**Kick-off: 4-inch FPV freestyle quadcopter**

A national model-flying association teaches beginners to fly freestyle through video goggles. It tenders for about 100 ready-to-fly craft a year and lends them to its clubs. Pupils crash them, and volunteers mend them at the field.

The clubs already own the batteries and the video system, so these are fixed:

- Battery: four cells, 850 mAh, 100 g, XT30 plug (15 A steady, 30 A peak).
- Camera: 20 mm wide, two M2 holes a side, 6 mm apart.
- Video transmitter: 32.5 x 30.5 x 14.5 mm, four M1.6 holes on a 25.5 mm square, 9 W.
- Spares on the clubs' shelves: motors with four M2 holes on a 9 to 12 mm circle, boards on 20 or 25.5 mm squares.

Targets:

- Thrust of at least three times the flying weight, within the plug's rating.
- Flying mass below 400 g with battery.
- Fits a case compartment of 270 x 230 x 90 mm with propellers on and battery off.
- A 20 g landing on one arm, with a factor of two against a permanent bend.
- In a 200 g crash the battery stays on, and the structure that carries it doesn't bend for good.
- Camera angle settable from 15 to 35 degrees upward with a hand key. The camera's own gyro steadies the picture, so motor vibration has to be kept from it.
- The frame opens with one key, and its screws can't be mixed up.
- Motors stop at the instructor's switch and on loss of radio signal.
- Dry outdoor use, in air up to 40 °C.

Parts and labour should stay under €450 a craft, without battery. The clubs choose on price once the targets are met.

We are a small shop that cuts sheet and assembles circuit boards. Two limits: we can't cut fibre laminates, and our printers can't run rubbery filaments.

---

### What a crash does to 350 g

I budget 250 g for the craft and 100 g for the battery.

- Landing on one arm: 0.35 kg x 20 g = 69 N, taken as 70 N on the arm's tip.
- Battery in its strap: 0.1 kg x 200 g = 196 N, taken as 200 N.
- Hover: 3.4 N, or 0.86 N a rotor.

### Four discs round a wide transmitter

The transmitter sits behind the control board, at the height of the propellers. The discs, 101.6 mm across, have to pass beside it.

| Motor spacing, across x along | Result |
|---|---|
| 124 x 124 | Discs come within 11 mm of the centreline; the transmitter's half width is 16.25. They collide. |
| 140 x 140 | Clears, but sweeps 242 x 242 mm. The case allows 230. |
| 140 x 105 | Sweeps 242 x 207 mm. Chosen. |

The chosen spacing leaves 3 mm between disc and transmitter, and 3.4 mm between the front and rear discs. That is tight, but more length makes longer, softer arms.

The video antenna stands 60 mm above its gripped foot. On the roof, at 30 mm, it would reach 90 before its mount had any floor. So the mount goes between the rear standoffs, and the cap ends at 81 mm.

### One plate instead of bolted arms

Bolted arms can be changed singly, but they need a floor, a clamp plate and four arms: six cut pieces, plus their screws. A single plate is one piece from one set-up. The cost aim decides for it, and a bent arm then costs a whole base.

The landing load acts 77 mm outside the arm's root, which is 12.1 mm wide. At 4 mm thick, 70 x 77 / (12.1 x 4² / 6) = 167 MPa.

| Base | Factor against bending |
|---|---|
| 7075-T6, 4 mm (about 500 MPa) | 3.0 |
| 7075-T6, 3 mm | 1.7 |
| 6061-T6, 4 mm (about 275 MPa) | 1.6 |

Only the first reaches two. A 5 mm plate would add a quarter to the heaviest piece.

Stiffness is less comfortable. An arm has about 3 x 71,000 x 56 / 64.5³ = 44 N/mm. With some 24 g at its end it rings near 200 Hz, and the rotors hover at 210 Hz. The gyro's filter must follow the rotor speed. It can't calm the arm itself: the shaking at hover has to be measured, and the arm stiffened if it spoils the picture.

### Thrust that a small plug can feed

Each rotor is driven directly by a bought 1804 outrunner of 3,400 rpm/V. Its propeller gives 4.9 N at 30,000 rpm.

- Torque: 9.55 / 3,400 = 2.8 mN m/A, so 0.028 N m at the rated 10 A and 0.042 at the 15 A peak.
- Need: 0.042 N m at full thrust. Hovering at 12,600 rpm takes 0.042 x 0.42² = 0.007.
- Voltage at full thrust: 30,000 / 3,400 + 15 A x 0.2 ohm = 11.8 V. A nearly empty pack gives 14. The same motor wound for 2,400 rpm/V would need 16.7 V.

Four motors at their peak would draw about 48 A from the battery. The controller therefore holds the current to 30 A, which leaves an estimated 14 N in all. Emptying the 850 mAh pack in a 4-minute flight averages 12.8 A, within the plug's steady 15 A.

Two 3 x 6 x 2.5 mm ball bearings carry each shaft, and a clip under the lower one takes the thrust. The arm lifts about 0.11 mm under 4.9 N. Diagonal rotors turn alike, so that their torques cancel.

### A roof that holds the battery

The strap pulls on a 20 mm waist between the front and middle standoffs. The weakest section lies beside the front windows, where 9.2 mm of width remains: 84 N x 20.8 mm / (9.2 x 2² / 6) = 285 MPa. In 7075-T6 this holds at 2 mm; at 1.5 mm it would reach 507 MPa and bend. A 2 mm rubber pad lifts the battery clear of the 1.65 mm screw heads.

### A camera that tilts on soft inserts

Two upright plates hold the camera through soft inserts. Its four M2 screws pass through slots in the inserts and touch no plate. Loosened, they let it tilt 12 degrees each way from 25, until the lens meets a standoff. Tightened, they squeeze the inserts from 3 to 2.5 mm.

The camera weighs 8.3 g. At 20 g that is 1.6 N, at most 11 mm from the axis: 18 N mm. Each screw, 3 mm from the axis, needs 1.5 N of friction.

Near its rear edge the camera reaches past the inserts. Flush plates would touch it there and pass on the motors' vibration, so they are recessed by 0.5 mm, wide enough to clear it at every tilt. That leaves them 2 mm thick. In a 200 g crash the cage's 22 g push sideways with 43 N, or 22 N on each plate. Even if a plate's rear leg bore this alone, it would see 22 N x 15 mm / (3.1 x 2² / 6) = 160 MPa, of 500.

### Wires, heat and stopping

One board, on four silicone grommets, carries the flight controller and all four motor bridges, which saves a second board and its harness. Flat link strips, 8.6 mm wide, are taped to the arms. They keep the phase wires out of the propellers and let a motor be changed without soldering at the board.

The 16 AWG battery lead is tied to the roof. A 470 µF capacitor lies across the supply. The transmitter has a six-wire plug, a coax to the camera and one to its antenna. The receiver is taped under the front of the roof, away from the transmitter's heat.

Without a fuse, a lead shorted in a crash could start a fire, so the red wire has one close behind the plug, under a stiff shrink sleeve. A blown fuse drops the craft. The 30 A peak may therefore load it to three quarters at most: 30 / 0.75 = 40 A. A dead short draws far more, an estimated 16.8 V / 0.05 ohm = 340 A.

The radio switch or loss of signal turns all gates off. The plug is the only hard disconnect.

### How each piece is made

| Piece | Material | Process |
|---|---|---|
| Base, roof, two camera plates | aluminium 7075-T6: 4, 2 and 2.5 mm | routed in one set-up each; round window corners, drilled reliefs at the tabs |
| Camera inserts | TPU, 3 mm sheet | routed |
| Arm guards | TPU | injection moulded, with draft; 400 a year share one mould |
| Battery pad | EPDM | laser-cut |
| Transmitter spacer and washers | silicone | laser-cut |
| Antenna mount and holders | PETG | printed |
| Control board, link strips | FR4 | bare boards bought cut to outline, as we can't cut fibre laminates; assembled here |

Motors, propellers, standoffs, strap, antennas, receiver and lead are bought.

### Putting it together, and mending it

1. Standoffs, board screws and guards go on the base, then motors and link strips.
2. The control board, capacitor and transmitter follow.
3. The receiver antenna goes in with its holders, then the antenna mount.
4. The camera cage is built aside, and its tabs drop into the base.
5. The roof closes over it. The lead, soldered to the board beforehand, is tied to the roof; strap and propellers come last.

All sixteen frame screws are M3 x 8 with a 2 mm key. Six of them free the roof, once the lead's tie is cut. The camera's M2 x 5 and the guards' M2 x 7 screws share head and key, and the longer would bottom in the camera's 3 mm holes: one kind must get another head.

### Against the brief

| Target | Verdict |
|---|---|
| Thrust, three times weight | 14 / 3.4 = 4.1, or 3.8 if the craft reaches 380 g; to be tested |
| Below 400 g | To be weighed: 350 g is budgeted, but the aluminium plates may bring it to about 380 g |
| 270 x 230 x 90 mm | Met: 242 x 207 x 81 |
| 20 g landing, factor two | Met: 3.0 at the arm's root, or 2.8 at 380 g |
| Battery at 200 g | Roof met: 285 of 500 MPa. The strap's grip is to be tested |
| Tilt 15 to 35 degrees | Met: 13 to 37, with a 1.3 mm key |
| Vibration kept from camera | To be tested on the picture: the inserts alone carry the camera, and the recessed plates stay 0.5 mm clear of its sides |
| Fixed units and spare patterns | Met: the base takes boards on 20 and 25.5 mm squares and the transmitter on 25.5, the 20 mm cage takes the camera's holes 6 mm apart, and base and guards both have slots for motor circles from 9 to 12 mm. Round guard holes on 12 mm would have to be punched anew for smaller circles |
| One key, no mixed screws | Met for the sixteen frame screws; missed for the camera's and guards' screws until one kind gets another head, and for opening, as the lead's tie also has to be cut and renewed. It must hold the lead to the left middle standoff instead of the roof, and can then stay on. The lead's way there has to be worked out: sleeve and tie are 9 mm high, and only 8 mm lie free between the board's screws and the roof |
| Stop by switch or lost signal | To be tested |
| Air at 40 °C | To be tested |
| €450 | Not costed: parts, mould and labour must be added up before we tender. The single base plate, single board, bought motors and one frame screw serve it |

Weak spots still open:

- The board and the 9 W transmitter rely on moving air, so both need a fan on the bench. How long they may stand powered at 40 °C has to be measured.
- At either end of the tilt, the lens rim stands about 1.6 mm in front of the cage. The plates' front edges must come forward by more than that.
- The PETG antenna mount and holders sit 2.2 mm behind the hot transmitter. If they come near 80 °C, where PETG softens, they need another plastic.
- The battery's own lead lies ahead of the fuse and has none. We must ask the buyer whether the clubs can add one.

The fuse is to be tested on the bench: it must clear a dead short behind it, and bear a full flight's current in air at 40 °C.

To the buyer: the model that follows doesn't yet have the moved tie, the camera plates' further front edges or the other screw head. All three must be drawn before we cut plates. No craft goes out before the fuse has passed its tests.

design.py (build123d, millimetres) builds the pieces and their assembly, and ends with product, the parts list, where each made piece names the folder of its shop programs. Its other words: bodies: what moves as one, the first standing still; joins: how the copies of a body hold; joints: a tree, each at 0 in the pose drawn; holds_by: the pair that keeps a setting, or hand, or load; stops: copies that meet at the end of a range; cables: drawn only; order: each copy with the way it comes from, and how far; show: about six seconds of the product at work; in_place: wound, tied or threaded where it sits; yearly: how many are made in a year; spec: the ratings, loads, sizes and flows of such a product; drives: what moves each axis; tools: tool points with their payload; balances: it walks, flies, swims or balances. Part 1 of 2:

FILE: design.py
"""4-inch FPV freestyle quadcopter on a one-piece base plate. The nose points to -y, the craft's left to +x."""
from math import atan2, cos, degrees, hypot, radians, sin, sqrt, tan

from build123d import *


# Frame
TRACK, WHEELBASE = 140, 105  # between the motors, sideways and lengthways
ARM_L = hypot(TRACK, WHEELBASE) / 2
ARM_ANGLE = degrees(atan2(WHEELBASE, TRACK))
BASE_T, TOP_T, CAGE_T = 4, 2, 2.5
SOLE = 4  # the guards lift the base and the screw heads under it off the floor
STANDOFF_D, STANDOFF_L = 5, 20
DECK = SOLE + BASE_T
ROOF = DECK + STANDOFF_L
FRONT_POST, MIDDLE_POST, REAR_POST = (6.25, -31.5), (13.5, 19.5), (9, 60)
M2_HOLE, M3_HOLE = 2.2, 3.2
EDGE_BREAK = 0.4
WINDOW_R = 1.2
RELIEF_D, RELIEF_IN = 1.5, 0.35  # drilled in the square corners of the tab joints
TAB_PLAY, TAB_END_PLAY = 0.1, 0.03  # at each side of a tab, and at each end, where it is a push fit once anodised

# Base plate
NOSE_Y, NOSE_X, TAIL_Y, TAIL_X = -61, 14.7, 66, 12.5
EAR_ROOT_X, EAR_X, LOBE_X = 17, 22, 16
ARM_ROOT, ARM_NECK = (15, 6.3), (72, 4.6)  # distance from the centre, half width
HEAD_HALF, HEAD_FROM, HEAD_TO, HEAD_TIP = 8.2, -6, 6.5, 17.5  # motor seat, from the motor's axis
MOTOR_PCD, SLOT_PCD, SHAFT_HOLE = 12, 9, 4.5  # four M2, slotted from 9 to 12
TIP_WINDOW = [(7, 0), (10.3, -3.4), (14.5, 0), (10.3, 3.4)]
STACK, SMALL_STACK = 25.5, 20  # square M2 board patterns
BAY_Y = 38.5  # centre of the transmitter's bay
NOSE_WINDOW = [(0, -44), (-7.5, -52), (-4, -56), (4, -56), (7.5, -52)]
BASE_WINDOWS = [  # the left ones
    [(7.5, -47.5), (9.5, -42), (9.5, -37), (1.5, -34), (1.5, -40.5)],
    [(2.5, -27.5), (10.5, -27.5), (10.5, -19.5)],
    [(2.5, -23), (8.5, -16.5), (6.5, -11), (2.5, -5.5)],
    [(6.5, 0), (12, -3.5), (15.5, 0), (12, 3.5)],
    [(1.5, 5), (9.5, 15), (9.5, 25)],
    [(1.5, 20.5), (7, 27), (1.5, 33.5)],
    [(1.5, 38), (7.3, 31.5), (7.3, 54), (1.5, 59)],
]

# Top plate
BROW_X, BROW_Y, WAIST_X, WAIST_Y = 14.5, -39.5, 10, (-18.5, 12)
TOP_TAIL_X, TOP_NOTCH, POST_PAD_R = 11.5, (4.5, 56), 3.4
TOP_CENTRE_WINDOWS = [[(0, 44), (5.6, 53), (-5.6, 53)], [(0, 25.5), (5.6, 34.5), (-5.6, 34.5)]]
TOP_SIDE_WINDOWS = [[(1.5, 38), (8.3, 38), (8.3, 48.5)], [(1, -9.5), (7.3, -20), (7.3, -9.5)]]
TOP_HOLE_Y = -22.5
PAD_T, PAD_X, PAD_Y = 2, 9.5, (-27.5, 24)  # the battery's pad stands above the screw heads
PAD_NOTCH_X, PAD_NOTCH_Y = 3.3, (7.5, 19.5)  # round the lead's tie

# Camera cage: u runs along the lens, v up across it, both from the tilt axis
PIVOT_Y, PIVOT_H, TILT = -52.5, 15, 25
CAGE_W = 20  # between the plates: a 20 mm camera
CAGE_POST_U, CAGE_POST_V, CAGE_RIM = 7, 13.7, 2.9
HOOK_Y, BACK_Y = -57, -37  # the plate's edges that lie in the notches of base and top plate
FOOT_TAB, TOP_TAB, TAB_DEEP = (-50, -45.5), (-31, -26.5), 3
HEEL_Y = -41
CAGE_NIP = 0.05  # the shoulders stand this much above the standoffs, so that the top plate clamps the cage
CAGE_WINDOW = [(4.5, 6.7), (-6.3, 6.7), (-9.2, -3), (-8.5, -6.7), (4.5, -6.7)]
CAGE_SLOTS = [(-2.6, 9.9, 10.6, 3), (0.4, -10.3, 5.6, 2.4)]  # u, v, length, width
POCKET = [(2.5, 12.3), (-8.5, 12.3), (-10.2, -3), (-9.3, -7.7), (-3, -12.3), (3, -12.3), (5.4, -8), (5.4, 8)]
POCKET_DEEP = 1
INSERT_T, INSERT_GRIP = 3, 0.1  # a soft insert is this much larger than its windows all round, and than its pocket is deep
CAMERA_SCREW_V, CAMERA_SLOT_U = 3, 2.4
CAMERA_H, CAMERA_BACK, CAMERA_FRONT, LENS_D, LENS_U = 19.5, -11, 2.5, 18.8, 9.8
TILT_RANGE = 12  # each way, until the lens meets a standoff, and a screw the rear end of its slot
CAMERA_GAP = 0.5  # depth of the plates' recess beside the camera, and its room round the camera's side

# Motor 1804, from its mounting face
MOTOR_FOOT_T, MOTOR_TUBE_D, MOTOR_TUBE_H = 2.4, 7.5, 9
STATOR_D, STATOR_H, STATOR_Z, TEETH, TOOTH_W = 18, 4, 4.3, 12, 1.7
COIL_R, COIL_W, COIL_OVER = (5, 8.1), (2.4, 3.7), 1.1
MAGNETS, MAGNET_T, AIR_GAP, FLUX_RING_D = 14, 0.8, 0.2, 22
BEARING_BORE, BEARING_D, BEARING_W, BEARING_Z = 3, 6, 2.5, (1.4, 6.5)  # MR63ZZ
CLIP_T, CLIP_GROOVE = 0.5, 2.3
BELL_D, BELL_Z, BELL_RIM_Z, SEAT_D, SEAT_Z, SPOKES = 23, 3.6, 10.2, 9.5, 11.5, 6
STUD_D, STUD_TOP = 5, 23.5  # M5
COLLAR_D, COLLAR_Z = 7, 9.9  # on the shaft, under the bell

# Propeller 4 x 4 x 3
PROP_D, BLADES, HUB_D, HUB_H = 101.6, 3, 11, 5.5
BLADE = [  # radius, leading edge, trailing edge, angle, thickness, height
    (3.6, 3, -3, 30, 1.8, 2.8), (10, 5, -4.4, 29, 1.4, 2.8), (16, 5.9, -4.5, 28, 1.2, 2.8), (24, 6.2, -3.3, 28, 1, 2.8),
    (32, 6, -2, 26, 0.9, 2.8), (40, 5.2, -1.2, 22, 0.8, 3), (46, 3.9, -0.9, 19, 0.6, 3.3), (49, 2.7, -0.8, 18, 0.5, 3.6),
    (PROP_D / 2 - 0.05, 1.2, -0.7, 18, 0.4, 4.2)]
ROTORS = {  # the arm's direction, the first blade's, +1 anticlockwise from above
    "front left": (-ARM_ANGLE, 80, 1), "front right": (180 + ARM_ANGLE, 32, -1),
    "rear right": (180 - ARM_ANGLE, 88, 1), "rear left": (ARM_ANGLE, 113, -1)}

# Arm guard, from the motor's axis
GUARD_FROM, GUARD_LIP, GUARD_H, BELL_GAP = 7.6, 1.4, SOLE + 10, 0.8
GUARD_WALLS = [(0, 0.3), (1.5, 1.9), (SOLE, 2.2), (GUARD_H, 1.4)]  # height, and how far it stands out from the arm's tip there
GUARD_DRAFT, SHIELD_LEAN, FOOT_CHAMFER = 2, 4.5, 1.5
GUARD_GRIP = 0.1  # its pocket is this much tighter than the arm
LUG_FROM, LUG_HALF, LUG_T, LUG_SQUEEZE = 1.2, 7.2, 1.2, 0.2  # under the two outer motor screws

# Control board and link strips
BOARD_X, BOARD_FRONT, BOARD_REAR, BOARD_TAB_X, BOARD_TAB_Y, BOARD_T, BOARD_R = 17.5, -18, 16, 10, 21, 1.6, 2
LOCK_NUT_H = 2.8
GROMMET_D, GROMMET_NECK, GROMMET_BELOW, GROMMET_ABOVE, GROMMET_SQUEEZE = 4.5, 3, 2.2, 1.6, 0.3
BOARD_Z = DECK + LOCK_NUT_H + GROMMET_BELOW
BOARD_TOP = BOARD_Z + BOARD_T
PHASE_PAD_X, PHASE_PAD_Y = 15.1, (1.6, 4.8, 8)  # on the underside
BATTERY_PADS, BATTERY_HOLE = [(-1.3, 18.25), (-7.3, 18.25)], 2.9  # plus, minus
CAP_PADS = [(8.5, -16), (6, -16)]  # plus, minus
RX_PADS = [(-16, -5.75 - 1.25 * k) for k in range(4)]  # 5 V, ground, transmit, receive
VIDEO_PADS = [(-16 + 2.5 * column, 8.75 - 1.5 * row) for row in range(3) for column in range(2)]  # battery, ground, transmit, receive, ground, SBUS
STRIP_FROM, STRIP_L, STRIP_W, STRIP_T, STRIP_PITCH, STRIP_PAD_IN = 31, 35, 8.6, 0.8, 2.6, 3.2
CAP_D, CAP_L, CAP_X, CAP_PITCH, CAP_LEAD = 8, 20, 7.5, 3.5, 3
CAP_Y = FRONT_POST[1] + (STANDOFF_D + CAP_D) / 2
TIE_W, TIE_T, TIE_Y = 1.8, 0.8, (CAP_Y - CAP_D / 2 - 0.4, -STACK / sqrt(2))

# Video transmitter, receiver and antennas
VTX_W, VTX_L, VTX_H = 32.5, 30.5, 14.5
SPACER_T, WASHER_T, WASHER_HOLE, WASHER_SQUEEZE = 1.5, 1, 1.8, 0.2
VTX_Z = DECK + SPACER_T
SOCKET_Y, SOCKET_Z, SOCKET_W, SOCKET_L, SOCKET_H = -8, 5.5, 8, 4.3, 2.9  # in its right wall: JST SH, six poles at 1 mm
SOCKET_DEEP, PLUG_GRIP, SOCKET_POLES, SIGNAL_D = 3, 2, [k - 2.5 for k in range(6)], 0.7
RX_W, RX_L, RX_H, RX_Y = 11, 18, 3.2, -21.5  # crosswise under the top plate's front, away from the transmitter's heat
SLEEVE_D, SLEEVE_PLAY, HOLDER_H, MOUNT_H = 8, 0.3, 5, 15
GRIP_D, BEAD_D, BEAD_R = 3.2, 2.8, 0.5  # the bores that squeeze the soft sleeves of both antennas, each with a ring inside
COAX_WAY = 2.8  # passes a U.FL plug
MAST_Y, MAST_LEAN, MAST_TUBE_D, MAST_TUBE_H, MAST_SEAT = 60.5, 12, 6.4, 19, 8  # from the mount's underside
STALK_D, STALK_L, STALK_BEND, STALK_R, RADOME_D, RADOME_H, RADOME_NECK = 3.4, 32, 10, 40, 16, 15.5, 5
RADOME_EDGE, RADOME_CROWN = 0.8, 1.2
DIPOLE_Y, DIPOLE_H, EYE_D, EYE_X = 66, 3.4, 6.8, (7.5, 12)
DIPOLE_D, DIPOLE_BOOT, DIPOLE_WIRE, DIPOLE_HALF = 3.4, 21, 1.3, 48

# Battery strap and lead
STRAP_W, STRAP_T, STRAP_Y = 16, 2, -2
BUCKLE_WIRE, BUCKLE_BARS = 2, [(-17, 22), (-18, 14)]  # x, and z from the top plate's underside
STRAP_LOOP = [(-16, 13), (-15.5, 8.5), (-11, 3.5), (-11, -5.5), (11, -5.5), (11, 13), (4, 23), (-8, 23), (-16.5, 20)]
STRAP_FLAP = [(-17.8, 23.8), (-9, 27), (4, 26.2), (18.5, 19)]
PULL_TAB_X, PULL_TAB_T = 2, 0.5
PLUG_AT, PLUG_YAW = (-6.63, -20.83, ROOF + 10.8), 27  # the back of the XT30 plug
PLUG_W, PLUG_T, PLUG_L, PLUG_PITCH, BOOT_L = 10.2, 5.2, 11, 5, 16
FUSE_L, FUSE_W, FUSE_Y = 10.1, 3.1, 1.7  # between the red wire and its pin, in the boot
BOOT_GRIP = 3  # length of the lead's sleeve that the boot is shrunk on
LEAD_D, BRAID_D, BRAID_WALL, BRAID_TIED = 2.6, 7.4, 0.6, 1.5
BRAID_PATH, BRAID_RUN = [(27, 21, ROOF + 25.5), (-6, 15, ROOF + 12.5)], (19, 16)  # out on the left, over the top plate and into the strap's loop
LEAD_TIE, LEAD_YAW = (7, 13.3), -24  # where the lead is tied under the top plate

UP = (Align.CENTER, Align.CENTER, Align.MIN)
DOWN = (Align.CENTER, Align.CENTER, Align.MAX)


def outline(corners, radius=0):
    """A polygon with rounded corners: (x, y), or (x, y, a radius of its own)."""
    with BuildSketch() as shape:
        Polygon(*[c[:2] for c in corners], align=None)
        for x, y, *own in corners:
            if r := own[0] if own else radius:
                fillet(shape.vertices().sort_by_distance((x, y, 0))[0], r)
    return shape.sketch


def flipped(corners):
    return [(-x, *rest) for x, *rest in corners]


def symmetric(half):
    return half + flipped([c for c in half if c[0]])[::-1]


def turned(x, y, angle):
    a = radians(angle)
    return x * cos(a) - y * sin(a), x * sin(a) + y * cos(a)


def square(pitch, y=0):
    return [(i * pitch / 2, y + j * pitch / 2) for i in (1, -1) for j in (-1, 1)]


POSTS = [(side * x, y) for x, y in (FRONT_POST, MIDDLE_POST, REAR_POST) for side in (1, -1)]
SLOT_X = (CAGE_W / 2 - TAB_PLAY, CAGE_W / 2 + CAGE_T + TAB_PLAY)


def tab_slots(tab):
    """The two slots that take a tab of the camera plates."""
    (x0, x1), y0, y1 = SLOT_X, tab[0] - TAB_END_PLAY, tab[1] + TAB_END_PLAY
    left = [(x0, y0), (x1, y0), (x1, y1), (x0, y1)]
    return [left, flipped(left)]


def slot_reliefs(tab, notch_y):
    xs = (SLOT_X[0] + RELIEF_IN, SLOT_X[1] - RELIEF_IN)
    ys = (tab[0] - TAB_END_PLAY + RELIEF_IN, tab[1] + TAB_END_PLAY - RELIEF_IN, notch_y + TAB_PLAY - RELIEF_IN)
    return [(side * x, y) for side in (1, -1) for x in xs for y in ys]


def notch(y, mouth_in, mouth_out):
    return [(SLOT_X[0], mouth_in, 0.5), (SLOT_X[0], y + TAB_PLAY, 0), (SLOT_X[1], y + TAB_PLAY, 0), (SLOT_X[1], mouth_out, 0.5)]


# Base plate
def arm_root(x, angle, side):
    """Where an arm's tapered edge crosses the line x."""
    (x0, y0), (x1, y1) = (turned(r, side * n, angle) for r, n in (ARM_ROOT, ARM_NECK))
    return x, y0 + (y1 - y0) * (x - x0) / (x1 - x0)


def arm_corners(angle):
    edge = [(*ARM_NECK, 20), (ARM_L + HEAD_FROM, HEAD_HALF, 4), (ARM_L + HEAD_TO, HEAD_HALF, 3)]
    corners = [(r, -n, k) for r, n, k in edge] + [(ARM_L + HEAD_TIP, 0, 2)] + edge[::-1]
    return [(*turned(r, n, angle), k) for r, n, k in corners]


def base_outline():
    lobe_y = BAY_Y + STACK / 2
    return outline(symmetric([
        (3.5, NOSE_Y, 3), *notch(HOOK_Y, NOSE_Y + 1.5, NOSE_Y + 1.5), (NOSE_X, NOSE_Y + 1.5, 1),
        (*arm_root(NOSE_X, -ARM_ANGLE, -1), 2), *arm_corners(-ARM_ANGLE), (*arm_root(EAR_ROOT_X, -ARM_ANGLE, 1), 1.5),
        (EAR_X, 0, 3),
        (*arm_root(EAR_ROOT_X, ARM_ANGLE, -1), 1.5), *arm_corners(ARM_ANGLE), (*arm_root(LOBE_X + 0.5, ARM_ANGLE, 1), 2),
        (LOBE_X, lobe_y - STACK + 1.5, 2), (TAIL_X, lobe_y - STACK + 5, 2), (TAIL_X, lobe_y - 4.5, 2), (LOBE_X + 0.5, lobe_y, 1.5),
        (TAIL_X, REAR_POST[1] + 2.5, 3), (3, TAIL_Y, 3)]))


def base_windows():
    return [outline(w, WINDOW_R) for w in [NOSE_WINDOW, *BASE_WINDOWS, *map(flipped, BASE_WINDOWS)]]


def motor_slots():
    with BuildSketch() as slots:
        with PolarLocations((MOTOR_PCD + SLOT_PCD) / 4, 4, 45):
            SlotCenterToCenter((MOTOR_PCD - SLOT_PCD) / 2, M2_HOLE)
    return slots.sketch


SEATS = [Rot(0, 0, arm) * Pos(ARM_L, 0) for arm, _, _ in ROTORS.values()]
BASE_M2_HOLES = [*square(STACK), *square(SMALL_STACK), *square(STACK, BAY_Y), *square(SMALL_STACK, BAY_Y),
                 *[turned(x, y, 45) for x, y in square(STACK)], (0, TIE_Y[0])]


def make_base_plate():
    with BuildPart() as plate:
        extrude(base_outline(), BASE_T)
        chamfer(plate.faces().sort_by(Axis.Z)[-1].edges(), EDGE_BREAK)
        with BuildSketch():
            add(base_windows())
            add([outline(slot) for slot in tab_slots(FOOT_TAB)])
            with Locations(slot_reliefs(FOOT_TAB, HOOK_Y)):
                Circle(RELIEF_D / 2)
            with Locations(SEATS):
                Circle(SHAFT_HOLE / 2)
                add(motor_slots())
                add(outline(TIP_WINDOW, WINDOW_R))
            with Locations(BASE_M2_HOLES):
                Circle(M2_HOLE / 2)
            with Locations(POSTS):
                Circle(M3_HOLE / 2)
        extrude(amount=BASE_T, mode=Mode.SUBTRACT)
    return plate.part


# Top plate
LEAD = Pos(*LEAD_TIE, ROOF - BRAID_D / 2) * Rot(0, 0, LEAD_YAW)
TOP_M2_HOLES = [(0, TOP_HOLE_Y), *[tuple((LEAD * Pos(0, side * (BRAID_D + TIE_T) / 2)).position)[:2] for side in (1, -1)]]


def top_outline():
    (mx, my), (rx, ry), pad = MIDDLE_POST, REAR_POST, POST_PAD_R
    return outline(symmetric([
        (0, BROW_Y + 5.5, 2), (FRONT_POST[0], BROW_Y, 1.5), *notch(BACK_Y, BROW_Y, BROW_Y), (BROW_X, BROW_Y, 1),
        (BROW_X, TOP_TAB[1] + 1.5, 2), (WAIST_X, WAIST_Y[0], 4), (WAIST_X, WAIST_Y[1], 3), (mx + pad, my - 2, 3), (mx + pad, my + 2, 3),
        (TOP_TAIL_X + 0.5, my + 7, 3), (TOP_TAIL_X, ry - 6, 6), (rx + pad, ry - 2, 4), (rx + pad, ry + pad, 3),
        (rx - pad, ry + pad, 3), (*TOP_NOTCH, 2.5)]))


def top_windows():
    return [outline(w, WINDOW_R) for w in [*TOP_CENTRE_WINDOWS, *TOP_SIDE_WINDOWS, *map(flipped, TOP_SIDE_WINDOWS)]]


def make_top_plate():
    with BuildPart() as plate:
        extrude(top_outline(), TOP_T)
        chamfer(plate.faces().sort_by(Axis.Z)[-1].edges(), EDGE_BREAK)
        with BuildSketch():
            add(top_windows())
            add([outline(slot) for slot in tab_slots(TOP_TAB)])
            with Locations(slot_reliefs(TOP_TAB, BACK_Y)):
                Circle(RELIEF_D / 2)
            with Locations(POSTS):
                Circle(M3_HOLE / 2)
            with Locations(TOP_M2_HOLES):
                Circle(M2_HOLE / 2)
        extrude(amount=TOP_T, mode=Mode.SUBTRACT)
    return plate.part


def pad_outline():
    (front, rear), (notch_from, notch_to) = PAD_Y, PAD_NOTCH_Y
    return outline([(-PAD_X, front), (PAD_X, front), (PAD_X, notch_from), (PAD_NOTCH_X, notch_from), (PAD_NOTCH_X, notch_to), (PAD_X, notch_to),
                    (PAD_X, rear), (-PAD_X, rear)], 1.5)


def pad_windows():
    """They lie over the top plate's."""
    with BuildSketch() as windows:
        add([outline(w, WINDOW_R) for w in (TOP_SIDE_WINDOWS[1], flipped(TOP_SIDE_WINDOWS[1]))])
        with Locations((0, TOP_HOLE_Y)):
            Circle(M2_HOLE / 2)
    return windows.sketch


def make_battery_pad():
    with BuildPart() as pad:
        extrude(pad_outline(), PAD_T)
        extrude(pad_windows(), PAD_T, mode=Mode.SUBTRACT)
    return pad.part


# Camera cage. Its pieces are drawn about the tilt axis, x to the rear, y up, z outward on the left.
def cage(u, v):
    return turned(-u, v, -TILT)


CAGE_POSTS = [cage(CAGE_POST_U, side * CAGE_POST_V) for side in (1, -1)]
CAMERA_SCREWS = [cage(0, side * CAMERA_SCREW_V) for side in (1, -1)]
FLOOR, CEILING = -PIVOT_H, STANDOFF_L - PIVOT_H
SHOULDER = CEILING + CAGE_NIP
CAGE_RELIEFS = [(y - PIVOT_Y + way * RELIEF_IN, level + rise * RELIEF_IN) for y, way, level, rise in (
    (HOOK_Y, 1, FLOOR, -1), (FOOT_TAB[0], -1, FLOOR, -1), (FOOT_TAB[1], 1, FLOOR, -1), (BACK_Y, 1, SHOULDER, 1), (TOP_TAB[0], -1, SHOULDER, 1))]


def cage_outline():
    hook, back, heel, foot0, foot1, top0, top1 = (y - PIVOT_Y for y in (HOOK_Y, BACK_Y, HEEL_Y, *FOOT_TAB, *TOP_TAB))
    front, high = CAGE_POST_U + CAGE_RIM, CAGE_POST_V + CAGE_RIM
    back_top = high / cos(radians(TILT)) - back * tan(radians(TILT))
    return outline([
        (*cage(front, high), 3), (*cage(front, -high), 3), (hook - 3.5, FLOOR - 2.4, 2), (hook, FLOOR - 2.4, 0.5), (hook, FLOOR, 0),
        (foot0, FLOOR, 0), (foot0, FLOOR - TAB_DEEP, 0.5), (foot1, FLOOR - TAB_DEEP, 0.5), (foot1, FLOOR, 0),
        (heel, FLOOR, 0.5), (heel - 1.2, -9, 4), (heel + 1.5, -2, 3), (top1, CEILING - 3, 1.5),
        (top1, CEILING + TOP_T, 0.5), (top0, CEILING + TOP_T, 0.5), (top0, SHOULDER, 0), (back, SHOULDER, 0), (back, back_top, 2)])


def cage_windows(grow=0):
    with BuildSketch() as windows:
        add(outline([cage(*c) for c in CAGE_WINDOW], WINDOW_R))
        for u, v, length, width in CAGE_SLOTS:
            with Locations(cage(u, v)):
                SlotOverall(length, width, rotation=-TILT)
        if grow:
            offset(amount=grow)
    return windows.sketch


def cage_pocket():
    return outline([cage(*c) for c in POCKET], 1.5)


def camera_room():
    """What the camera's side sweeps when it tilts, or slides forward in its slots."""
    front, back, high = -CAMERA_FRONT - CAMERA_SLOT_U, CAMERA_GAP - CAMERA_BACK, CAMERA_H / 2 + CAMERA_GAP
    lower = [(front, -high), (back - 2.5, -high), (back, 2.5 - high)]
    side = lower + [(x, -y) for x, y in lower[::-1]]
    with BuildSketch() as room:
        for tilt in (-TILT_RANGE, 0, TILT_RANGE):
            add(outline([turned(x, y, tilt - TILT) for x, y in side], WINDOW_R))
    return room.sketch


def make_left_camera_plate():
    with BuildPart() as plate:
        extrude(cage_outline(), CAGE_T)
        extrude(cage_pocket(), POCKET_DEEP, mode=Mode.SUBTRACT)
        extrude(camera_room(), CAMERA_GAP, mode=Mode.SUBTRACT)
        with BuildSketch():
            add(cage_windows())
            with Locations(CAGE_POSTS):
                Circle(M3_HOLE / 2)
            with Locations(CAGE_RELIEFS):
                Circle(RELIEF_D / 2)
        extrude(amount=CAGE_T, mode=Mode.SUBTRACT)
    return plate.part


def make_right_camera_plate():
    return mirror(make_left_camera_plate(), Plane.XY)


def camera_slots():
    rear = (M2_HOLE - 2) / 2 - CAMERA_SCREW_V * sin(radians(TILT_RANGE))
    with BuildSketch() as slots:
        with Locations([cage((CAMERA_SLOT_U + rear) / 2, side * CAMERA_SCREW_V) for side in (1, -1)]):
            SlotCenterToCenter(CAMERA_SLOT_U - rear, M2_HOLE, rotation=-TILT)
    return slots.sketch


def make_left_camera_insert():
    """Drawn free: the windows squeeze its plugs, the camera its flange, and the camera's screws its whole thickness."""
    with BuildPart() as insert:
        extrude(cage_pocket(), POCKET_DEEP + INSERT_GRIP)
        extrude(cage_windows(INSERT_GRIP), INSERT_T)
        extrude(camera_slots(), INSERT_T, mode=Mode.SUBTRACT)
    return insert.part


def make_right_camera_insert():
    return mirror(make_left_camera_insert(), Plane.XY)


def make_camera():
    """Looks along -x; its sides lie at z = +-10."""
    with BuildPart() as camera:
        side = [(-CAMERA_FRONT, CAMERA_H / 2, 0.5), (-CAMERA_BACK - 2.5, CAMERA_H / 2, 1), (-CAMERA_BACK, CAMERA_H / 2 - 2.5, 1)]
        extrude(outline(side + [(x, -y, r) for x, y, r in side[::-1]]), CAGE_W / 2, both=True)
        chamfer(camera.faces().filter_by(Axis.Z).edges(), 0.4)
        with BuildSketch():  # lens barrel with its bezel
            Polygon((-CAMERA_FRONT, 0), (-LENS_U + 0.8, 0), (-LENS_U + 0.8, LENS_D / 2 - 0.8), (-LENS_U, LENS_D / 2 - 0.8), (-LENS_U, LENS_D / 2),
                    (-LENS_U + 3, LENS_D / 2), (-LENS_U + 4, LENS_D / 2 - 1.5), (-CAMERA_FRONT, LENS_D / 2 - 1.5), align=None)
        revolve(axis=Axis.X)
        for face in (Plane.XY.offset(CAGE_W / 2), Plane.YX.rotated((0, 0, 90)).offset(CAGE_W / 2)):
            with Locations(face), Locations((0, CAMERA_SCREW_V), (0, -CAMERA_SCREW_V)):
                Hole(1, 3)
    return camera.part


def make_lens_glass():
    with BuildPart() as glass:
        with BuildSketch(Plane.YZ.offset(-LENS_U + 0.2)):
            Circle(LENS_D / 2 - 0.8)
        extrude(amount=0.6)
    return glass.part


# Arm guard, about the motor's axis and standing on z = 0
MOTOR_SCREWS = [turned(MOTOR_PCD / 2, 0, 45 + 90 * k) for k in range(4)]
OUTER_SCREWS, INNER_SCREWS = ([(x, y) for x, y in MOTOR_SCREWS if way * x > 0] for way in (1, -1))


def guard_plan(grow, back=0):
    """The arm's tip, grown all round."""
    with BuildSketch() as plan:
        add(outline([(back, -HEAD_HALF, 0), (HEAD_TO, -HEAD_HALF, 3), (HEAD_TIP, 0, 2), (HEAD_TO, HEAD_HALF, 3), (back, HEAD_HALF, 0)]))
        offset(amount=grow, kind=Kind.INTERSECTION)
    return plan.sketch


def guard_pocket(back=0):
    """The room for the arm's tip; its roof rises toward the mouth, as a lead-in."""
    with BuildPart() as pocket:
        extrude(Plane.XY.offset(SOLE) * guard_plan(-GUARD_GRIP, back), 2 * BASE_T)
        split(bisect_by=Plane((GUARD_FROM, 0, DECK), z_dir=(tan(radians(GUARD_DRAFT / 2)), 0, 1)), keep=Keep.BOTTOM)
    return pocket.part


def make_arm_guard():
    tip, lean, cuff = HEAD_TIP + GUARD_WALLS[2][1], tan(radians(GUARD_DRAFT)), DECK + GUARD_LIP
    with BuildPart() as guard:
        loft([Plane.XY.offset(z) * guard_plan(wall) for z, wall in GUARD_WALLS], ruled=True)
        with BuildSketch(Plane.XZ):  # the foot, a low cuff, and behind it the shield that leans toward the bell
            Polygon((GUARD_FROM + (SOLE - FOOT_CHAMFER) * lean, FOOT_CHAMFER), (GUARD_FROM + FOOT_CHAMFER, 0),
                    (tip + 1, 0), (tip + 1, DECK - 1), (tip - SHIELD_LEAN, GUARD_H), (GUARD_FROM + 3.4, GUARD_H),
                    (GUARD_FROM + 2.2, cuff), (GUARD_FROM + (cuff - SOLE) * lean, cuff), (GUARD_FROM, SOLE), align=None)
        extrude(amount=tip, both=True, mode=Mode.INTERSECT)
        with Locations((0, 0, cuff)):
            Cone(BELL_D / 2 + BELL_GAP, BELL_D / 2 + BELL_GAP + GUARD_H * lean, GUARD_H, align=UP, mode=Mode.SUBTRACT)
        add(guard_pocket(), mode=Mode.SUBTRACT)
        with BuildSketch(Plane.XY.offset(SOLE)):  # the lug
            add(outline([(LUG_FROM, -LUG_HALF, 3), (GUARD_FROM + 1, -LUG_HALF, 0), (GUARD_FROM + 1, LUG_HALF, 0), (LUG_FROM, LUG_HALF, 3)]))
            with PolarLocations((MOTOR_PCD + SLOT_PCD) / 4, 4, 45):  # slots like the base's; the inner two miss the lug
                SlotCenterToCenter((MOTOR_PCD - SLOT_PCD) / 2, M2_HOLE, mode=Mode.SUBTRACT)
        extrude(amount=-LUG_T)
    return guard.part


# Printed pieces
MAST = Pos(0, MAST_Y - REAR_POST[1]) * Rot(-MAST_LEAN, 0, 0)


def make_antenna_mount():
    """Between the rear standoffs, standing on z = 0."""
    with BuildPart() as mount:
        with BuildSketch():
            with GridLocations(2 * REAR_POST[0], 0, 2, 1):
                Circle(SLEEVE_D / 2)
            with Locations((0, 1)):
                Rectangle(2 * REAR_POST[0], 3)
        extrude(amount=MOUNT_H)
        with Locations(MAST * Pos(0, 0, -1)):
            Cylinder(MAST_TUBE_D / 2, MAST_TUBE_H + 1, align=UP)
        split(bisect_by=Plane.XY)
        with Locations(MAST * Pos(0, 0, MAST_TUBE_H)):  # the stalk is gripped above a shoulder
            CounterSinkHole(GRIP_D / 2, GRIP_D / 2 + 0.4, MAST_TUBE_H - MAST_SEAT, 90)
            Hole(COAX_WAY / 2, MAST_TUBE_H + 1)
        with Locations(MAST * Pos(0, 0, (MAST_SEAT + MAST_TUBE_H) / 2)):
            Torus(BEAD_D / 2 + BEAD_R, BEAD_R)
        with Locations((0, -1.5, 0)):  # way for the coax
            Box(COAX_WAY - 0.2, 5, MAST_SEAT - 1, align=UP, mode=Mode.SUBTRACT)
        with GridLocations(2 * REAR_POST[0], 0, 2, 1):
            Cylinder((STANDOFF_D + SLEEVE_PLAY) / 2, MOUNT_H, align=UP, mode=Mode.SUBTRACT)
            Cone((STANDOFF_D + SLEEVE_PLAY) / 2 + 0.4, (STANDOFF_D + SLEEVE_PLAY) / 2, 0.4, align=UP, mode=Mode.SUBTRACT)
    return mount.part


def make_left_antenna_holder():
    """About its standoff, standing on z = 0."""
    x0, x1 = (x - REAR_POST[0] for x in EYE_X)
    reach = DIPOLE_Y - REAR_POST[1]
    with BuildPart() as holder:
        with BuildSketch(Plane.YZ.offset(x0)):
            with Locations((reach, DIPOLE_H)):
                Circle(EYE_D / 2)
            Polygon((0, 0), (reach + 1.5, 0), (reach + 3, 1.6), (reach, HOLDER_H), (0, HOLDER_H), align=None)
            with Locations((reach, DIPOLE_H)):
                Circle(GRIP_D / 2, mode=Mode.SUBTRACT)
        extrude(amount=x1 - x0)
        with Locations(Plane.YZ.offset((x0 + x1) / 2)), Locations((reach, DIPOLE_H)):
            Torus(BEAD_D / 2 + BEAD_R, BEAD_R)
        Cylinder(SLEEVE_D / 2, HOLDER_H, align=UP)
        with Locations((0, 0, HOLDER_H)):  # the mount's sleeve stands here
            Cylinder(SLEEVE_D / 2 + 0.3, EYE_D, align=UP, mode=Mode.SUBTRACT)
        Cylinder((STANDOFF_D + SLEEVE_PLAY) / 2, HOLDER_H, align=UP, mode=Mode.SUBTRACT)
        Cone((STANDOFF_D + SLEEVE_PLAY) / 2 + 0.4, (STANDOFF_D + SLEEVE_PLAY) / 2, 0.4, align=UP, mode=Mode.SUBTRACT)
    return holder.part


def make_right_antenna_holder():
    return mirror(make_left_antenna_holder(), Plane.YZ)


# The transmitter's soft seat
def make_transmitter_spacer():
    with BuildPart() as spacer:
        with BuildSketch():
            RectangleRounded(STACK, STACK, 1)
            RectangleRounded(STACK - 7, STACK - 7, 2, mode=Mode.SUBTRACT)
            with Locations(square(STACK)):
                Circle(2.6)
                Circle(M2_HOLE / 2, mode=Mode.SUBTRACT)
        extrude(amount=SPACER_T)
    return spacer.part


def make_transmitter_washer():  # one strip under two screws
    with BuildPart() as washer:
        with BuildSketch():
            SlotCenterToCenter(STACK, 2.4)
            with GridLocations(STACK, 0, 2, 1):
                Circle(2.4)
                Circle(WASHER_HOLE / 2, mode=Mode.SUBTRACT)
        extrude(amount=WASHER_T)
    return washer.part


# Circuit boards
BOARD_CORNERS = symmetric([(BOARD_X, BOARD_FRONT), (BOARD_X, BOARD_REAR), (BOARD_TAB_X, BOARD_REAR, 1), (BOARD_TAB_X, BOARD_TAB_Y)])


def make_control_board():
    with BuildPart() as board:
        with BuildSketch():
            add(outline(BOARD_CORNERS, BOARD_R))
            with Locations(square(STACK)):
                Circle(GROMMET_NECK / 2, mode=Mode.SUBTRACT)
            with Locations(BATTERY_PADS):
                Circle(BATTERY_HOLE / 2, mode=Mode.SUBTRACT)
        extrude(amount=BOARD_T)
    return board.part


def make_link_strip():
    with BuildPart() as strip:
        with BuildSketch():
            RectangleRounded(STRIP_L, STRIP_W, 1)
        extrude(amount=STRIP_T)
    return strip.part


# Motor, bought as one unit
def ring(inner, outer, height, z=0):
    with BuildPart() as part:
        with BuildSketch(Plane.XY.offset(z)):
            Circle(outer / 2)
            Circle(inner / 2, mode=Mode.SUBTRACT)
        extrude(amount=height)
    return part.part


def make_motor_base():
    with BuildPart() as base:
        with BuildSketch() as foot:
            Circle(5.5)
            with PolarLocations(MOTOR_PCD / 4, 4, 45):
                SlotCenterToCenter(MOTOR_PCD / 2, 4.2)
            fillet([v for v in foot.vertices() if abs(hypot(v.X, v.Y) - 5.5) < 0.01 and v.Y * v.X and abs(v.Y) > 0.1], 0.8)
        extrude(amount=MOTOR_FOOT_T)
        Cylinder(MOTOR_TUBE_D / 2, MOTOR_TUBE_H, align=UP)
        Cylinder(MOTOR_TUBE_D / 2 + 0.5, STATOR_Z, align=UP)  # the stator's shoulder
        Cylinder(BEARING_D / 2 - 0.5, MOTOR_TUBE_H, align=UP, mode=Mode.SUBTRACT)
        Cylinder(BEARING_D / 2, BEARING_Z[0] + BEARING_W, align=UP, mode=Mode.SUBTRACT)
        with Locations((0, 0, BEARING_Z[1])):
            Cylinder(BEARING_D / 2, BEARING_W, align=UP, mode=Mode.SUBTRACT)
        with Locations(MOTOR_SCREWS):
            Cylinder(1, MOTOR_FOOT_T, align=UP, mode=Mode.SUBTRACT)
    return base.part


def make_motor_stator():
    with BuildPart() as stator:
        with BuildSketch(Plane.XY.offset(STATOR_Z)):
            Circle(STATOR_D / 2)
            Circle(COIL_R[1] + 0.2, mode=Mode.SUBTRACT)
            with PolarLocations(STATOR_D / 2, TEETH, 180 / TEETH):
                Rectangle(2, 1.2, mode=Mode.SUBTRACT)
            with PolarLocations((MOTOR_TUBE_D + STATOR_D) / 4, TEETH):
                Rectangle((STATOR_D - MOTOR_TUBE_D) / 2 - 0.6, TOOTH_W)
            Circle(COIL_R[0] - 0.2)
            Circle(MOTOR_TUBE_D / 2, mode=Mode.SUBTRACT)
        extrude(amount=STATOR_H)
    return stator.part


def make_motor_winding():
    with BuildPart() as coil:
        with BuildSketch(Plane.YZ.offset(COIL_R[0])):
            RectangleRounded(COIL_W[0], STATOR_H + COIL_OVER, 0.8)
        with BuildSketch(Plane.YZ.offset(COIL_R[1] - 0.1)):
            RectangleRounded(COIL_W[1], STATOR_H + 2 * COIL_OVER, 1.4)
        loft()
        Box(STATOR_D, TOOTH_W, STATOR_H, mode=Mode.SUBTRACT)
    with BuildPart() as winding:
        with Locations((0, 0, STATOR_Z + STATOR_H / 2)), PolarLocations(0, TEETH):
            add(coil.part)
        add(ring(2 * COIL_R[0] - 0.4, 2 * COIL_R[0] + 1.4, 0.7, STATOR_Z - 0.9))  # the links from coil to coil
    return winding.part


def make_motor_magnets():
    inner = STATOR_D / 2 + AIR_GAP
    with BuildPart() as magnets:
        with BuildSketch(Plane.XY.offset(STATOR_Z - 0.3)):
            Circle(inner + MAGNET_T)
            Circle(inner, mode=Mode.SUBTRACT)
            with PolarLocations(inner + MAGNET_T / 2, MAGNETS):
                Rectangle(2 * MAGNET_T, 0.8, mode=Mode.SUBTRACT)
        extrude(amount=STATOR_H + 0.6)
        add(ring(2 * (inner + MAGNET_T), FLUX_RING_D, STATOR_H + 1.4, BELL_Z))
    return magnets.part


def make_motor_bell():
    r, ring_top = BELL_D / 2, BELL_Z + STATOR_H + 1.4
    with BuildPart() as bell:
        with BuildSketch(Plane.XZ):
            Polygon((FLUX_RING_D / 2, BELL_Z), (r, BELL_Z), (r, BELL_RIM_Z - 0.6), (r - 0.6, BELL_RIM_Z), (r - 1.4, BELL_RIM_Z + 0.2),
                    (SEAT_D / 2 + 0.4, SEAT_Z - 0.4), (SEAT_D / 2, SEAT_Z), (STUD_D / 2, SEAT_Z), (STUD_D / 2, COLLAR_Z), (SEAT_D / 2, COLLAR_Z),
                    (r - 1.8, MOTOR_TUBE_H + 0.7),
                    (r - 1.3, ring_top), (FLUX_RING_D / 2, ring_top), align=None)
        revolve(axis=Axis.Z)
        with BuildSketch(Plane.XY.offset(MOTOR_TUBE_H)):  # windows between the spokes
            with PolarLocations(0, SPOKES):
                add(outline([(5.2, -2.3), (9.1, -4.55), (10.6, 0, 8), (9.1, 4.55), (5.2, 2.3)], 0.7))
        extrude(amount=SEAT_Z, mode=Mode.SUBTRACT)
    return bell.part


def make_motor_shaft():
    r, groove = BEARING_BORE / 2, BEARING_Z[0] - CLIP_T
    with BuildPart() as shaft:
        with BuildSketch(Plane.XZ):
            Polygon((0, 0.3), (r, 0.3), (r, groove), (CLIP_GROOVE / 2, groove), (CLIP_GROOVE / 2, BEARING_Z[0]), (r, BEARING_Z[0]), (r, MOTOR_TUBE_H),
                    (2, MOTOR_TUBE_H), (2, COLLAR_Z - 0.6), (COLLAR_D / 2, COLLAR_Z - 0.6), (COLLAR_D / 2, COLLAR_Z), (STUD_D / 2, COLLAR_Z),
                    (STUD_D / 2, STUD_TOP - 0.4), (STUD_D / 2 - 0.4, STUD_TOP), (0.7, STUD_TOP), (0.7, SEAT_Z), (0, SEAT_Z), align=None)
        revolve(axis=Axis.Z)
    return shaft.part


def make_motor_clip():
    with BuildPart() as clip:
        add(ring(CLIP_GROOVE, 4.2, CLIP_T, BEARING_Z[0] - CLIP_T))
        with Locations((2, 0, BEARING_Z[0])):
            Box(4, 1.6, 2, mode=Mode.SUBTRACT)
    return clip.part


def make_bearing_outer_ring():
    return ring(BEARING_BORE + 1.3, BEARING_D, BEARING_W)


def make_bearing_inner_ring():
    return ring(BEARING_BORE, BEARING_BORE + 1.2, BEARING_W)


def make_anticlockwise_propeller():
    with BuildPart() as blade:
        for r, lead, trail, angle, thick, height in BLADE:
            slope, chord = tan(radians(angle)), lead - trail
            on_chord = lambda share, lift: (trail + share * chord, height + (trail + share * chord) * slope + lift * thick)
            with BuildSketch(Plane.YZ.offset(r)):
                with BuildLine():
                    Spline(on_chord(0, 0.1), on_chord(0.35, 0.65), on_chord(0.7, 0.7), on_chord(1, 0))
                    Spline(on_chord(1, 0), on_chord(0.7, -0.3), on_chord(0.35, -0.15), on_chord(0, -0.15))
                    Line(on_chord(0, -0.15), on_chord(0, 0.1))
                make_face()
        loft()
    with BuildPart() as propeller:
        Cylinder(HUB_D / 2, HUB_H, align=UP)
        chamfer(propeller.edges().filter_by(GeomType.CIRCLE), 0.2)
        with PolarLocations(0, BLADES):
            add(blade.part)
        Cylinder(STUD_D / 2 + 0.03, HUB_H, align=UP, mode=Mode.SUBTRACT)
    return propeller.part


def make_clockwise_propeller():
    return mirror(make_anticlockwise_propeller(), Plane.XZ)


# Other bought units
SOCKET = Pos(-VTX_W / 2, SOCKET_Y, SOCKET_Z) * Rot(0, 0, 90)


def make_transmitter():
    with BuildPart() as case:
        with BuildSketch():
            RectangleRounded(VTX_W, VTX_L, 2.5)
        extrude(amount=VTX_H)
        chamfer(case.faces().filter_by(Axis.Z).edges(), 0.6)
        with BuildSketch(Plane.XY.offset(VTX_H - 4.2)):  # seam of the lid
            RectangleRounded(VTX_W + 1, VTX_L + 1, 3)
            RectangleRounded(VTX_W - 0.6, VTX_L - 0.6, 2.2, mode=Mode.SUBTRACT)
        extrude(amount=0.3, mode=Mode.SUBTRACT)
        with Locations((0, 0, VTX_H)), GridLocations(2, 0, 11, 1):  # cooling fins
            Box(0.9, VTX_L - 6, 1.6, mode=Mode.SUBTRACT)
        with BuildSketch(Plane.YZ.offset(VTX_W / 2)):  # USB-C socket and card slot
            with Locations((-6, 7)):
                SlotOverall(8.6, 2.8)
            with Locations((5, 4.8)):
                Rectangle(11.5, 1.3)
        extrude(amount=-3, mode=Mode.SUBTRACT)
        with Locations(square(STACK)):
            Cylinder(0.8, 4.5, align=UP, mode=Mode.SUBTRACT)
        with BuildSketch(Plane.XY.offset(VTX_H)):  # the sunk heads of the lid's screws
            with Locations(square(STACK)):
                Circle(1.7)
                Circle(1.4, mode=Mode.SUBTRACT)
                RegularPolygon(0.7, 6)
        extrude(amount=-0.8, mode=Mode.SUBTRACT)
        with Locations(SOCKET):  # room for the harness's socket
            Box(SOCKET_W, SOCKET_L, SOCKET_H, align=(Align.CENTER, Align.MAX, Align.MIN), mode=Mode.SUBTRACT)
    return case.part


def make_receiver():
    with BuildPart() as receiver:
        Box(RX_L, RX_W, RX_H, align=DOWN)
        fillet(receiver.edges().filter_by(Axis.X), 1)
    return receiver.part


def make_video_antenna():
    """From the foot of its stalk along z; the stalk bends a little upright under the cap."""
    with BuildPart() as antenna:
        with BuildLine(Plane.YZ) as stalk:
            straight = Line((0, 0), (0, STALK_L))
            bend = JernArc((0, STALK_L), (0, 1), STALK_R, STALK_BEND)
        with BuildSketch():
            Circle(STALK_D / 2)
        sweep(path=stalk.wire())
        end = Plane(bend @ 1, x_dir=(1, 0, 0), z_dir=bend % 1)
        with Locations(end):
            Cone(STALK_D / 2 + 0.8, STALK_D / 2 + 1.7, RADOME_NECK, align=UP)
        with Locations(end.offset(RADOME_NECK)):
            Cylinder(RADOME_D / 2, RADOME_H, align=UP)
        fillet([e for e in antenna.edges().filter_by(GeomType.CIRCLE) if abs(e.radius - RADOME_D / 2) < 0.01], RADOME_EDGE)
        with BuildSketch(Plane(end.offset(RADOME_NECK + RADOME_H).origin, x_dir=end.x_dir, z_dir=-end.y_dir)):  # the cap's low crown
            with BuildLine():
                rim = (RADOME_D / 2 - RADOME_EDGE, 0)
                Polyline((0, RADOME_CROWN), (0, 0), rim)
                TangentArc((0, RADOME_CROWN), rim, tangent=(1, 0))
            make_face()
        revolve(axis=Axis(end.origin, end.z_dir))
    return antenna.part


def make_receiver_antenna():
    with BuildPart() as dipole:
        with BuildSketch():
            half = [(DIPOLE_HALF, 0), (DIPOLE_HALF, DIPOLE_WIRE / 2), (DIPOLE_BOOT + 1.5, DIPOLE_WIRE / 2), (DIPOLE_BOOT, DIPOLE_D / 2)]
            Polygon(*symmetric(half), align=None)
        revolve(axis=Axis.X)
        with Locations((0, -0.8, 0)):  # the feed point
            Box(9, 5.6, DIPOLE_D - 0.4)
    return dipole.part


def make_capacitor():
    """Its axis is z; the leads stand on z = 0."""
    with BuildPart() as can:
        Cylinder(CAP_D / 2, CAP_L, align=DOWN)
        fillet(can.edges().filter_by(GeomType.CIRCLE), 0.6)
        with Locations((0, 0, -2)):
            Torus(CAP_D / 2 + 0.3, 0.6, mode=Mode.SUBTRACT)
    return can.part


def make_capacitor_lead():
    """With its solder joint."""
    with BuildPart() as lead:
        Cylinder(1, CAP_LEAD, align=UP)
        fillet(lead.edges().sort_by(Axis.Z)[-1], 0.8)
    return lead.part


def make_capacitor_tie():
    """In the plane x = 0, round the capacitor and through the base."""
    z, front, rear = CAP_D / 2, TIE_Y[0] + TIE_T / 2 - CAP_Y, TIE_Y[1] - TIE_T / 2 - CAP_Y
    with BuildPart() as tie:
        with BuildSketch(Plane.YZ) as room:
            reach, toward = hypot(rear, z), degrees(atan2(-z, rear))
            touch = turned(CAP_D / 2, 0, toward + degrees(atan2(sqrt(reach ** 2 - z ** 2), z)))
            with BuildLine():
                Polyline((front, z), (front, -BASE_T), (rear, -BASE_T), (rear, 0), (touch[0], z + touch[1]))
                ThreePointArc((touch[0], z + touch[1]), (0, CAP_D), (front, z))
            inside = make_face()
            offset(amount=TIE_T)
            add(inside, mode=Mode.SUBTRACT)
        extrude(amount=TIE_W / 2, both=True)
        with Locations((0, front - 1.4, z + 1)):
            Box(3.4, 2.8, 3.2)
    return tie.part


def make_grommet():
    with BuildPart() as grommet:
        add(ring(2, GROMMET_D, GROMMET_BELOW, -GROMMET_BELOW))
        add(ring(2, GROMMET_NECK, BOARD_T))
        add(ring(2, GROMMET_D, GROMMET_ABOVE, BOARD_T))
        chamfer([grommet.edges().filter_by(GeomType.CIRCLE).group_by(Axis.Z)[k].sort_by(SortBy.RADIUS)[-1] for k in (0, -1)], 0.4)
    return grommet.part


def video_plug_section(tight=0):
    """Two ribs key the plug in its socket."""
    with BuildSketch(Plane.XZ) as section:
        with Locations((0, SOCKET_H / 2)):
            Rectangle(SOCKET_W - 1.8, SOCKET_H - 1 + tight)
        with Locations((0, 0.95)):
            Rectangle(SOCKET_W - 1, 0.7)
    return section.sketch


def make_video_socket():
    """Its mouth lies at y = 0 and faces +y."""
    with BuildPart() as socket:
        Box(SOCKET_W, SOCKET_L, SOCKET_H, align=(Align.CENTER, Align.MAX, Align.MIN))
        extrude(video_plug_section(), SOCKET_DEEP, mode=Mode.SUBTRACT)
    return socket.part


def make_video_plug():
    with BuildPart() as plug:
        extrude(video_plug_section(0.04), SOCKET_DEEP)
        with Locations((0, PLUG_GRIP / 2, 0.1)):
            Box(SOCKET_W - 1, PLUG_GRIP, SOCKET_H - 0.1, align=UP)
        with Locations(Plane.XZ), Locations([(x, SOCKET_H / 2) for x in SOCKET_POLES]):
            Hole(SIGNAL_D / 2 + 0.05)
    return plug.part


def band(points, radius, thickness):
    """Webbing seen on edge, along a line with rounded corners."""
    with BuildSketch() as edge:
        with BuildLine():
            FilletPolyline(*points, radius=radius)
            offset(amount=thickness / 2)
        make_face()
    return edge.sketch


def strap_tip():
    """Cuts the strap's free end round."""
    with BuildPart() as waste:
        with BuildSketch(Plane.XY.offset(STRAP_FLAP[-1][1] - STRAP_T)):
            with Locations((STRAP_FLAP[-1][0] - STRAP_W / 2 + 1, 0)):
                Rectangle(STRAP_W, 2 * STRAP_W, align=(Align.MIN, Align.CENTER))
                Circle(STRAP_W / 2 + 0.01, mode=Mode.SUBTRACT)
        extrude(amount=STRAP_W)
    return waste.part


def make_battery_strap():
    with BuildPart() as strap:
        with BuildSketch(Plane.XZ):
            add(band(STRAP_LOOP, [6, 4, 4, 4, 12, 9, 14], STRAP_T))
            add(band(STRAP_FLAP, 20, STRAP_T))
            with Locations(BUCKLE_BARS):  # sewn round the buckle's lower bar, folded back round the upper
                Circle(BUCKLE_WIRE / 2 + STRAP_T)
                Circle(BUCKLE_WIRE / 2, mode=Mode.SUBTRACT)
        extrude(amount=STRAP_W / 2, both=True)
        add(strap_tip(), mode=Mode.SUBTRACT)
    return strap.part


def make_pull_tab():
    """Sewn on the strap's free end."""
    with BuildPart() as tab:
        with BuildSketch(Plane.XZ):
            add(band(STRAP_FLAP, 20, STRAP_T + 2 * PULL_TAB_T))
            add(band(STRAP_FLAP, 20, STRAP_T), mode=Mode.SUBTRACT)
            Polygon((PULL_TAB_X, STRAP_FLAP[2][1] - 0.5), STRAP_FLAP[-1], (STRAP_FLAP[-1][0] + 3, 33.5), (PULL_TAB_X, 33.5), align=None, mode=Mode.INTERSECT)
        extrude(amount=STRAP_W / 2, both=True)
        add(strap_tip(), mode=Mode.SUBTRACT)
    return tab.part


def make_strap_buckle():
    (x0, z0), (x1, z1) = BUCKLE_BARS
    plane = Plane(((x0 + x1) / 2, 0, (z0 + z1) / 2), x_dir=(0, 1, 0), z_dir=(z0 - z1, 0, x1 - x0))
    with BuildPart() as buckle:
        with BuildSketch(plane, mode=Mode.PRIVATE) as path:
            RectangleRounded(STRAP_W + 2 * BUCKLE_WIRE, hypot(x1 - x0, z1 - z0), 1.6)
        with BuildSketch(Plane.XZ):
            with Locations(BUCKLE_BARS[0]):
                Circle(BUCKLE_WIRE / 2)
        sweep(path=path.sketch.wire())
    return buckle.part


def plug_section(width, thick):
    """XT30: the minus edge (-y) round, the plus edge (+y) square, so that it plugs in one way only."""
    return outline([(-thick / 2, -width / 2, thick / 2 - 0.1), (thick / 2, -width / 2, thick / 2 - 0.1), (thick / 2, width / 2, 0.8), (-thick / 2, width / 2, 0.8)])


def make_battery_plug():
    """XT30 male, its mouth toward +z."""
    with BuildPart() as plug:
        extrude(plug_section(PLUG_W, PLUG_T), PLUG_L)
        extrude(Plane.XY.offset(PLUG_L) * plug_section(PLUG_W - 1.2, PLUG_T - 1.2), -6, mode=Mode.SUBTRACT)
        with Locations((0, PLUG_W / 2, 1.2), (0, PLUG_W / 2, 2.6), (0, PLUG_W / 2, 4)):  # finger grip
            Box(PLUG_T, 0.6, 0.6, mode=Mode.SUBTRACT)
        with GridLocations(0, PLUG_PITCH, 1, 2):
            Cylinder(1, PLUG_L, align=UP, mode=Mode.SUBTRACT)
    return plug.part

def make_plug_pin():
    with BuildPart() as pin:
        Cylinder(1, PLUG_L - 1, align=UP)
        chamfer(pin.edges().sort_by(Axis.Z)[-1], 0.4)
    return pin.part


def make_lead_fuse():
    """Its front end lies at z = 0, against the plug's pin."""
    with BuildPart() as fuse:
        Box(FUSE_W, FUSE_W, FUSE_L, align=DOWN)
    return fuse.part


def make_plug_boot():
    """Shrink sleeve over the fuse and the solder joints."""
    with BuildPart() as boot:
        for wall, mode in ((0, Mode.ADD), (BRAID_WALL, Mode.SUBTRACT)):
            flat, collar = (PLUG_W - 0.2, PLUG_T - 0.6), (BRAID_D + 1.1, BRAID_D + 1)
            for z, (width, thick) in ((0, flat), (-FUSE_L, flat), (BOOT_GRIP - BOOT_L, collar), (-BOOT_L, collar)):
                with BuildSketch(Plane.XY.offset(z)):
                    SlotOverall(width - 2 * wall, thick - 2 * wall, rotation=90)
            loft(ruled=True, mode=mode)
        with Locations((0, 0, -BOOT_L)):  # the lead's sleeve ends in here
            Cylinder(BRAID_D / 2, BOOT_GRIP, align=UP, mode=Mode.SUBTRACT)
    return boot.part


PLUG = Location(Plane(PLUG_AT, x_dir=(*turned(1, 0, -PLUG_YAW), 0), z_dir=(*turned(0, -1, -PLUG_YAW), 0)))


def lead_path():
    with BuildLine() as path:
        tied = Line(*[(LEAD * Pos(x, 0)).position for x in (-BRAID_TIED, 2 * BRAID_TIED)])
        boot = PLUG * Pos(0, 0, -BOOT_L)
        Bezier(tied @ 1, tied @ 1 + (tied % 1) * BRAID_RUN[0], *BRAID_PATH, (boot * Pos(0, 0, -BRAID_RUN[1])).position, boot.position)
    return path.wire()


def make_lead_sleeve():
    path = lead_path()
    with BuildPart() as sleeve:
        with BuildSketch(Plane(path @ 0, z_dir=path % 0)):
            Circle(BRAID_D / 2)
            Circle(BRAID_D / 2 - BRAID_WALL, mode=Mode.SUBTRACT)
        sweep(path=path)
        extrude(sleeve.faces().filter_by(GeomType.PLANE).sort_by_distance(path @ 1)[0], BOOT_GRIP)  # straight on into the boot
    return sleeve.part


def make_lead_tie():
    """In the plane x = 0, round the sleeve and through the top plate."""
    r = BRAID_D / 2
    with BuildPart() as tie:
        with BuildSketch(Plane.YZ):
            with BuildLine():
                Polyline((-r, 0), (-r, r + TOP_T), (r, r + TOP_T), (r, 0))
                ThreePointArc((r, 0), (0, -r), (-r, 0))
            inside = make_face()
            offset(amount=TIE_T)
            add(inside, mode=Mode.SUBTRACT)
        extrude(amount=TIE_W / 2, both=True)
        with Locations((0, -r - 1.4, 0.5)):
            Box(3.4, 2.8, 3.2)
    return tie.part


# Standard parts
def screw(d, length, head_d, head_h, key, button=False):
    with BuildPart() as part:
        with BuildSketch(Plane.XZ):
            with BuildLine():
                Polyline((0, head_h), (0, -length), (0.38 * d, -length), (d / 2, 0.12 * d - length), (d / 2, 0), (head_d / 2, 0))
                if button:
                    Line((head_d / 2, 0), (head_d / 2, 0.25))
                    RadiusArc((head_d / 2, 0.25), (0.6 * key, head_h), -0.55 * head_d)
                    Line((0.6 * key, head_h), (0, head_h))
                else:
                    Polyline((head_d / 2, 0), (head_d / 2, 0.9 * head_h), (head_d / 2 - 0.1 * head_h, head_h), (0, head_h))
            make_face()
        revolve(axis=Axis.Z)
        with BuildSketch(Plane.XY.offset(head_h)):
            RegularPolygon(key / 2, 6, major_radius=False)
        extrude(amount=-0.6 * head_h, mode=Mode.SUBTRACT)
    return part.part


def lock_nut(d, flats, hexagon_h, height, flange_d=0):
    with BuildPart() as nut:
        with BuildSketch():
            RegularPolygon(flats / 2, 6, major_radius=False)
        extrude(amount=hexagon_h)
        Cylinder(0.47 * flats, height, align=UP)
        fillet(nut.edges().sort_by(Axis.Z)[-1], 0.1 * flats)
        if flange_d:
            Cylinder(flange_d / 2, 0.9, align=UP)
        Cylinder(d / 2, height, align=UP, mode=Mode.SUBTRACT)
    return nut.part


def make_standoff():
    with BuildPart() as standoff:
        add(ring(3, STANDOFF_D, STANDOFF_L))
        chamfer(standoff.edges().filter_by(GeomType.CIRCLE), 0.2)
    return standoff.part


# Where the pieces stand
MOTORS = [Pos(0, 0, DECK) * seat for seat in SEATS]
BELLS = [Pos(motor.position) * Rot(0, 0, blade) for motor, (_, blade, _) in zip(MOTORS, ROTORS.values())]
HANDS = [hand for _, _, hand in ROTORS.values()]
CAGE = Location(Plane((0, PIVOT_Y, DECK + PIVOT_H), x_dir=(0, 1, 0), z_dir=(1, 0, 0)))
CAMERA = CAGE * Rot(0, 0, -TILT)
CAPACITOR = Pos(CAP_X, CAP_Y, DECK + CAP_D / 2) * Rot(0, 90, 0)
TRANSMITTER = Pos(0, BAY_Y, VTX_Z)
MOUNT = Pos(0, REAR_POST[1], DECK + HOLDER_H)
FLIP = Rot(180, 0, 0)


def cage_sides(points):
    return [CAGE * Pos(x, y, side * (CAGE_W / 2 + CAGE_T)) * Rot(90 - 90 * side, 0, 0) for side in (1, -1) for x, y in points]


if __name__ == "__main__":
    standoff, guard, strip, washer, grommet = make_standoff(), make_arm_guard(), make_link_strip(), make_transmitter_washer(), make_grommet()
    motor_base, stator, winding, magnets = make_motor_base(), make_motor_stator(), make_motor_winding(), make_motor_magnets()
    bell, shaft, clip, outer_ring, inner_ring = make_motor_bell(), make_motor_shaft(), make_motor_clip(), make_bearing_outer_ring(), make_bearing_inner_ring()
    anticlockwise, clockwise, cap_lead, pin = make_anticlockwise_propeller(), make_clockwise_propeller(), make_capacitor_lead(), make_plug_pin()
    m3x8 = screw(3, 8, 5.7, 1.65, 2, button=True)
    m2x16, m2x6 = screw(2, 16, 3.8, 2, 1.5), screw(2, 6, 3.8, 2, 1.5)
    m2x7, m2x5, m16x10 = screw(2, 7, 3.5, 1.3, 1.3, button=True), screw(2, 5, 3.5, 1.3, 1.3, button=True), screw(1.6, 10, 3, 0.8, 0.9, button=True)
    m2_nut, m5_nut = lock_nut(2, 4, 1.8, LOCK_NUT_H), lock_nut(STUD_D, 8, 4.2, 6, 10)
    assembly = Compound(children=[
        Pos(0, 0, SOLE) * make_base_plate(),  # Base plate-1
        Pos(0, 0, ROOF) * make_top_plate(),  # Top plate-1
        Pos(0, 0, ROOF + TOP_T) * make_battery_pad(),  # Battery pad-1
        *[Pos(x, y, DECK) * standoff for x, y in POSTS],  # Standoff
        *[Pos(x, y, SOLE) * FLIP * m3x8 for x, y in POSTS],  # Base screw
        *[Pos(x, y, ROOF + TOP_T) * m3x8 for x, y in POSTS],  # Plate screw
        CAGE * Pos(0, 0, CAGE_W / 2) * make_left_camera_plate(),  # Left camera plate-1
        CAGE * Pos(0, 0, -CAGE_W / 2) * make_right_camera_plate(),  # Right camera plate-1
